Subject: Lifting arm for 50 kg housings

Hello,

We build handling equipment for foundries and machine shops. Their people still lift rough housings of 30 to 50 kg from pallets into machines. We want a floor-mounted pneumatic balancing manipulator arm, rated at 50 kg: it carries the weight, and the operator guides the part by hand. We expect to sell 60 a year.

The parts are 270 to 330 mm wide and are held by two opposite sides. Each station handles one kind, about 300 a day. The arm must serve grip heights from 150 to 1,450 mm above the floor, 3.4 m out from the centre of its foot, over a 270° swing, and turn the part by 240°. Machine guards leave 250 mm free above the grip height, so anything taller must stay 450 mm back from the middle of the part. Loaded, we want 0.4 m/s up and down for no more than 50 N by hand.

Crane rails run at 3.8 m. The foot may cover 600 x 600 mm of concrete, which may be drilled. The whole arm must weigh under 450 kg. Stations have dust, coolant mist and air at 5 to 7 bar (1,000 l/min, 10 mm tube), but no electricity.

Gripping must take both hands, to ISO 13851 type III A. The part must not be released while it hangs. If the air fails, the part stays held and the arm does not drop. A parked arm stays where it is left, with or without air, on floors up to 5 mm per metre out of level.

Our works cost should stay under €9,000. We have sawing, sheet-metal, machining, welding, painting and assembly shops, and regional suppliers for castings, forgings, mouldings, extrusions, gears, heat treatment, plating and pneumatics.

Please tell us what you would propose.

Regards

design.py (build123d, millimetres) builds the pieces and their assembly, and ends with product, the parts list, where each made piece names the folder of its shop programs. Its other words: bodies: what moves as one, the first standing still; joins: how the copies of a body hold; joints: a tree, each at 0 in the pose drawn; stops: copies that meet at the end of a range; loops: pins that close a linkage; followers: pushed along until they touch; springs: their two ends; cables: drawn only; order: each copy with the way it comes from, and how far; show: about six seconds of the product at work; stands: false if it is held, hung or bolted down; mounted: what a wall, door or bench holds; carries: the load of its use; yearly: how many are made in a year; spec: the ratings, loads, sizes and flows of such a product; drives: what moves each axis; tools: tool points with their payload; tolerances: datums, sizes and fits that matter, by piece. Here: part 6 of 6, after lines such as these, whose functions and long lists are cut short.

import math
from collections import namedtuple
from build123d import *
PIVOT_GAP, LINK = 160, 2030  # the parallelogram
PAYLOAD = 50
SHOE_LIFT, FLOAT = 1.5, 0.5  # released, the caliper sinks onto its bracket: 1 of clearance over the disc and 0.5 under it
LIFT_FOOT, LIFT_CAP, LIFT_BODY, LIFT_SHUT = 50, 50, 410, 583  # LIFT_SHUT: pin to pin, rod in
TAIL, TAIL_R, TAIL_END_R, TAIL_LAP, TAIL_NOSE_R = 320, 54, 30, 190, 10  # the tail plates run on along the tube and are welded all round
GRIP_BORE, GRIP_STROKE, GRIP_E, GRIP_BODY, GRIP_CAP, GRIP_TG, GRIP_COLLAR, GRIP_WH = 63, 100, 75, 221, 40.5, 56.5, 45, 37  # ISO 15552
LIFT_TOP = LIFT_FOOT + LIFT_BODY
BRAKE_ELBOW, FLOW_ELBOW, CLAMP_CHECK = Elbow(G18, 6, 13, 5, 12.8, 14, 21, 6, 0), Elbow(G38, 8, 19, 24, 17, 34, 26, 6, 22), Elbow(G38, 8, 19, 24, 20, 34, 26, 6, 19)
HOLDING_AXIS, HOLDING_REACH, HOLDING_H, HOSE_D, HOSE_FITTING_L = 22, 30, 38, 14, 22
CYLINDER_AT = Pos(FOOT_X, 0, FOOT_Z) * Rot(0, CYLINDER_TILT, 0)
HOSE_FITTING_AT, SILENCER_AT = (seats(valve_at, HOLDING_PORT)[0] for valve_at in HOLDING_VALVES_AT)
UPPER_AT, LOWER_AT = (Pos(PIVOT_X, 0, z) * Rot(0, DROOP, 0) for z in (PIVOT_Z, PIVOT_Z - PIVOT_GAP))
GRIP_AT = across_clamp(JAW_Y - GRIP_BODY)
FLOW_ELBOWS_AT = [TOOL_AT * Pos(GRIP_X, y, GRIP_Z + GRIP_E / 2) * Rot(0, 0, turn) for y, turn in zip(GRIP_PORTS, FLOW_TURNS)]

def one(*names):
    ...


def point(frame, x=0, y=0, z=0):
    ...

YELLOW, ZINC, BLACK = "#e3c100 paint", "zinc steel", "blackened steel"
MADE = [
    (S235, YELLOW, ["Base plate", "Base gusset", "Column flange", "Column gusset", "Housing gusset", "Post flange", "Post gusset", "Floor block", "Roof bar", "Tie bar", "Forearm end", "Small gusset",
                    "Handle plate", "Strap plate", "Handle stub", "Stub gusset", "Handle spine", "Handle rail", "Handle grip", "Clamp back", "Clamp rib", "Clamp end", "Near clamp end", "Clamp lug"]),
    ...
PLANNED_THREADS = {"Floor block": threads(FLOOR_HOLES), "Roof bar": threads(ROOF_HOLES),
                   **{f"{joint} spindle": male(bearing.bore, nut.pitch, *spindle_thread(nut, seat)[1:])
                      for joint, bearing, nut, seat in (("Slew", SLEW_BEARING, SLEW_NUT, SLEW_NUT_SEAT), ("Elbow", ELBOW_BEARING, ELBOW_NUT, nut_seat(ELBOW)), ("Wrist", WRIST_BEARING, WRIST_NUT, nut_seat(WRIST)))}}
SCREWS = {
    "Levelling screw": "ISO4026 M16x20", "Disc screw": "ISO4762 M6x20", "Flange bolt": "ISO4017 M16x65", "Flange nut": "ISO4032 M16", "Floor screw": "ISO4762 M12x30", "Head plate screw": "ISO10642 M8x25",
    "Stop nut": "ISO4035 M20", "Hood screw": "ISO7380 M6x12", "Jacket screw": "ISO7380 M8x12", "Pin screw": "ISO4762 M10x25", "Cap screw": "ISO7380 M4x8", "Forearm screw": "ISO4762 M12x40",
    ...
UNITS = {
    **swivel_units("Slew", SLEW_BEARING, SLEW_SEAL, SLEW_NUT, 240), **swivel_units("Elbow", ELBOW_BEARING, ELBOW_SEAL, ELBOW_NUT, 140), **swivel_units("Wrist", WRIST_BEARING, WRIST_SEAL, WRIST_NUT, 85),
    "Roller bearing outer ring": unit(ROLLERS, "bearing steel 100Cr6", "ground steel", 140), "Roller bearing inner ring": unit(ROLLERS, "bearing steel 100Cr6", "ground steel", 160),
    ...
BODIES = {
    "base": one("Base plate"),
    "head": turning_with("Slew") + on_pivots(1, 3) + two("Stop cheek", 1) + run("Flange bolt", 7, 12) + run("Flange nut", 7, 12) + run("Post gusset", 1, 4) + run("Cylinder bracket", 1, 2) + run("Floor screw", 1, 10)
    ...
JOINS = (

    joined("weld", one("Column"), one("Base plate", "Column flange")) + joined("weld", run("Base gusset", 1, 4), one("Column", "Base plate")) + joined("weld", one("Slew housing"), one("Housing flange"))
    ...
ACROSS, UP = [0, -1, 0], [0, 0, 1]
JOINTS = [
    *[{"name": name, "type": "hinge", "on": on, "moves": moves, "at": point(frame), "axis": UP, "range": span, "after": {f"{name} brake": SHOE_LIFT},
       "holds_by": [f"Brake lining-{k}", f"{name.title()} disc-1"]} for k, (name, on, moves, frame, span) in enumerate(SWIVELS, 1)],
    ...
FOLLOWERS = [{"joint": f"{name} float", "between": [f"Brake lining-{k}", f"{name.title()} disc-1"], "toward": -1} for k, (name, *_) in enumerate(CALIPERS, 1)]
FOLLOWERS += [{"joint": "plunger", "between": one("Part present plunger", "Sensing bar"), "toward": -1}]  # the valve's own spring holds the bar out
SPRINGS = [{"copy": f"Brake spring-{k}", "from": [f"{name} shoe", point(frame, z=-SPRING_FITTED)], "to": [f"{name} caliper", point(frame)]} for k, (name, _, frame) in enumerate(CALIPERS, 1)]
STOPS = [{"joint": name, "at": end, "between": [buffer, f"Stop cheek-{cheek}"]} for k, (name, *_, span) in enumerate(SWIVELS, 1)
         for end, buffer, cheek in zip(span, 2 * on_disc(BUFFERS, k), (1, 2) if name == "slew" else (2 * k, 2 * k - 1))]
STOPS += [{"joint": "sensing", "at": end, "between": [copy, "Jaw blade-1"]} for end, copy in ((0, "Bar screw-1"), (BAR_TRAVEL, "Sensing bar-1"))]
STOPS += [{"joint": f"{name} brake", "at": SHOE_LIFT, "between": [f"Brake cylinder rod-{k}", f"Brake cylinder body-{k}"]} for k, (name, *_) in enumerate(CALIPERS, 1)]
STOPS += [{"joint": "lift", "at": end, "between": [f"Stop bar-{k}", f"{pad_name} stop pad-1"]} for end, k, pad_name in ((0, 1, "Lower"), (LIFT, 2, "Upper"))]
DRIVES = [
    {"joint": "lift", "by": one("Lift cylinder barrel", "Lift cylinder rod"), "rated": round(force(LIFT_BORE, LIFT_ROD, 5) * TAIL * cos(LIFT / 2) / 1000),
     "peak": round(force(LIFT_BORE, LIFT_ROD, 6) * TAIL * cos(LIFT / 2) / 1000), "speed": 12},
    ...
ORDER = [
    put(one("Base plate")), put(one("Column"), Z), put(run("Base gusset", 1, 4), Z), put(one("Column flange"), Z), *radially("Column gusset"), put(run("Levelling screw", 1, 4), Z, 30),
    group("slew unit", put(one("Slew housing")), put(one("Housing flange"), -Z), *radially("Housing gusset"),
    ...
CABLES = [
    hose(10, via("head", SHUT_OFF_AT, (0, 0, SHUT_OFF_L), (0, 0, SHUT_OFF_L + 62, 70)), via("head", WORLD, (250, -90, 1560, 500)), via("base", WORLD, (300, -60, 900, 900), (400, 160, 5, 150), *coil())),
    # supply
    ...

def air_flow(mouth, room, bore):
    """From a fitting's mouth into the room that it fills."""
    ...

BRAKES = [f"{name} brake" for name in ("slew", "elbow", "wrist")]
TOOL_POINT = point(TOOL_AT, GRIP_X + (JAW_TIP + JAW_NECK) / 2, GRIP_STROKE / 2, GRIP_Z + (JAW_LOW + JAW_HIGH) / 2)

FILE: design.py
product = {
    "name": "Pneumatic balancing manipulator, 50 kg",
    "yearly": 60,
    "pieces": {**{name: {"folder": name.lower().replace(" ", "_"), "material": material, "finish": finish, **({"threads": PLANNED_THREADS[name]} if name in PLANNED_THREADS else {})}
                  for material, finish, names in MADE for name in names},
               **{name: {"bought": size, "finish": BLACK} for name, size in SCREWS.items()}, **UNITS},
    "bodies": BODIES,
    "joins": JOINS,
    "joints": JOINTS,
    "stops": STOPS,
    "followers": FOLLOWERS,
    "springs": SPRINGS,
    "loops": [{"between": ["lower link", "elbow block"], "at": point(LOWER_AT, LINK), "axis": ACROSS}, {"between": ["piston", "upper link"], "at": point(UPPER_AT, -TAIL), "axis": ACROSS}],
    "drives": DRIVES,
    "tools": [{"on": "Far pad-1", "at": TOOL_POINT, "payload_kg": PAYLOAD}],
    "cables": CABLES,
    "order": ORDER,
    "show": [{"move": {"lift": 2, **{brake: SHOE_LIFT for brake in BRAKES}}, "seconds": 0.3},
             {"move": {"clamp": GRIP_STROKE - 10}, "seconds": 0.6},
             {"move": {"lift": 34}, "seconds": 1.5},
             {"move": {"slew": 35, "elbow": -45, "wrist": 130}, "seconds": 2},
             {"move": {"lift": 18}, "seconds": 0.8},
             {"move": {"clamp": 0}, "seconds": 0.5},
             {"move": {"slew": 0, "elbow": 0, "wrist": 0, "lift": 0}, "seconds": 2}],
    "carries": [{"on": ["Jaw blade-1", "Jaw blade-2"], "newtons": round(PAYLOAD * 9.81)}],
    "stands": False,
    "mounted": ["Base plate-1"],
    "tolerances": {"together": [["Slew disc", "Slew housing"]]},  # their two dowel holes; the pair is numbered and stays together
    "spec": {"grams": 380000,
             "loads": [{"in": vessel, "bar": 8} for vessel in one("Air receiver", "Lift cylinder barrel", "Clamp cylinder body")],
             "flows": [air_flow(point(HOSE_FITTING_AT, z=HOSE_FITTING_L - 3), point(CYLINDER_AT, 60, 0, LIFT_TOP - LIFT_CAP - 5), 10),
                       air_flow(point(FLOW_ELBOWS_AT[1], CLAMP_CHECK.reach - 3, 0, CLAMP_CHECK.axis), point(GRIP_AT, 0, 20, 2 - GRIP_CAP), 4)]},
}
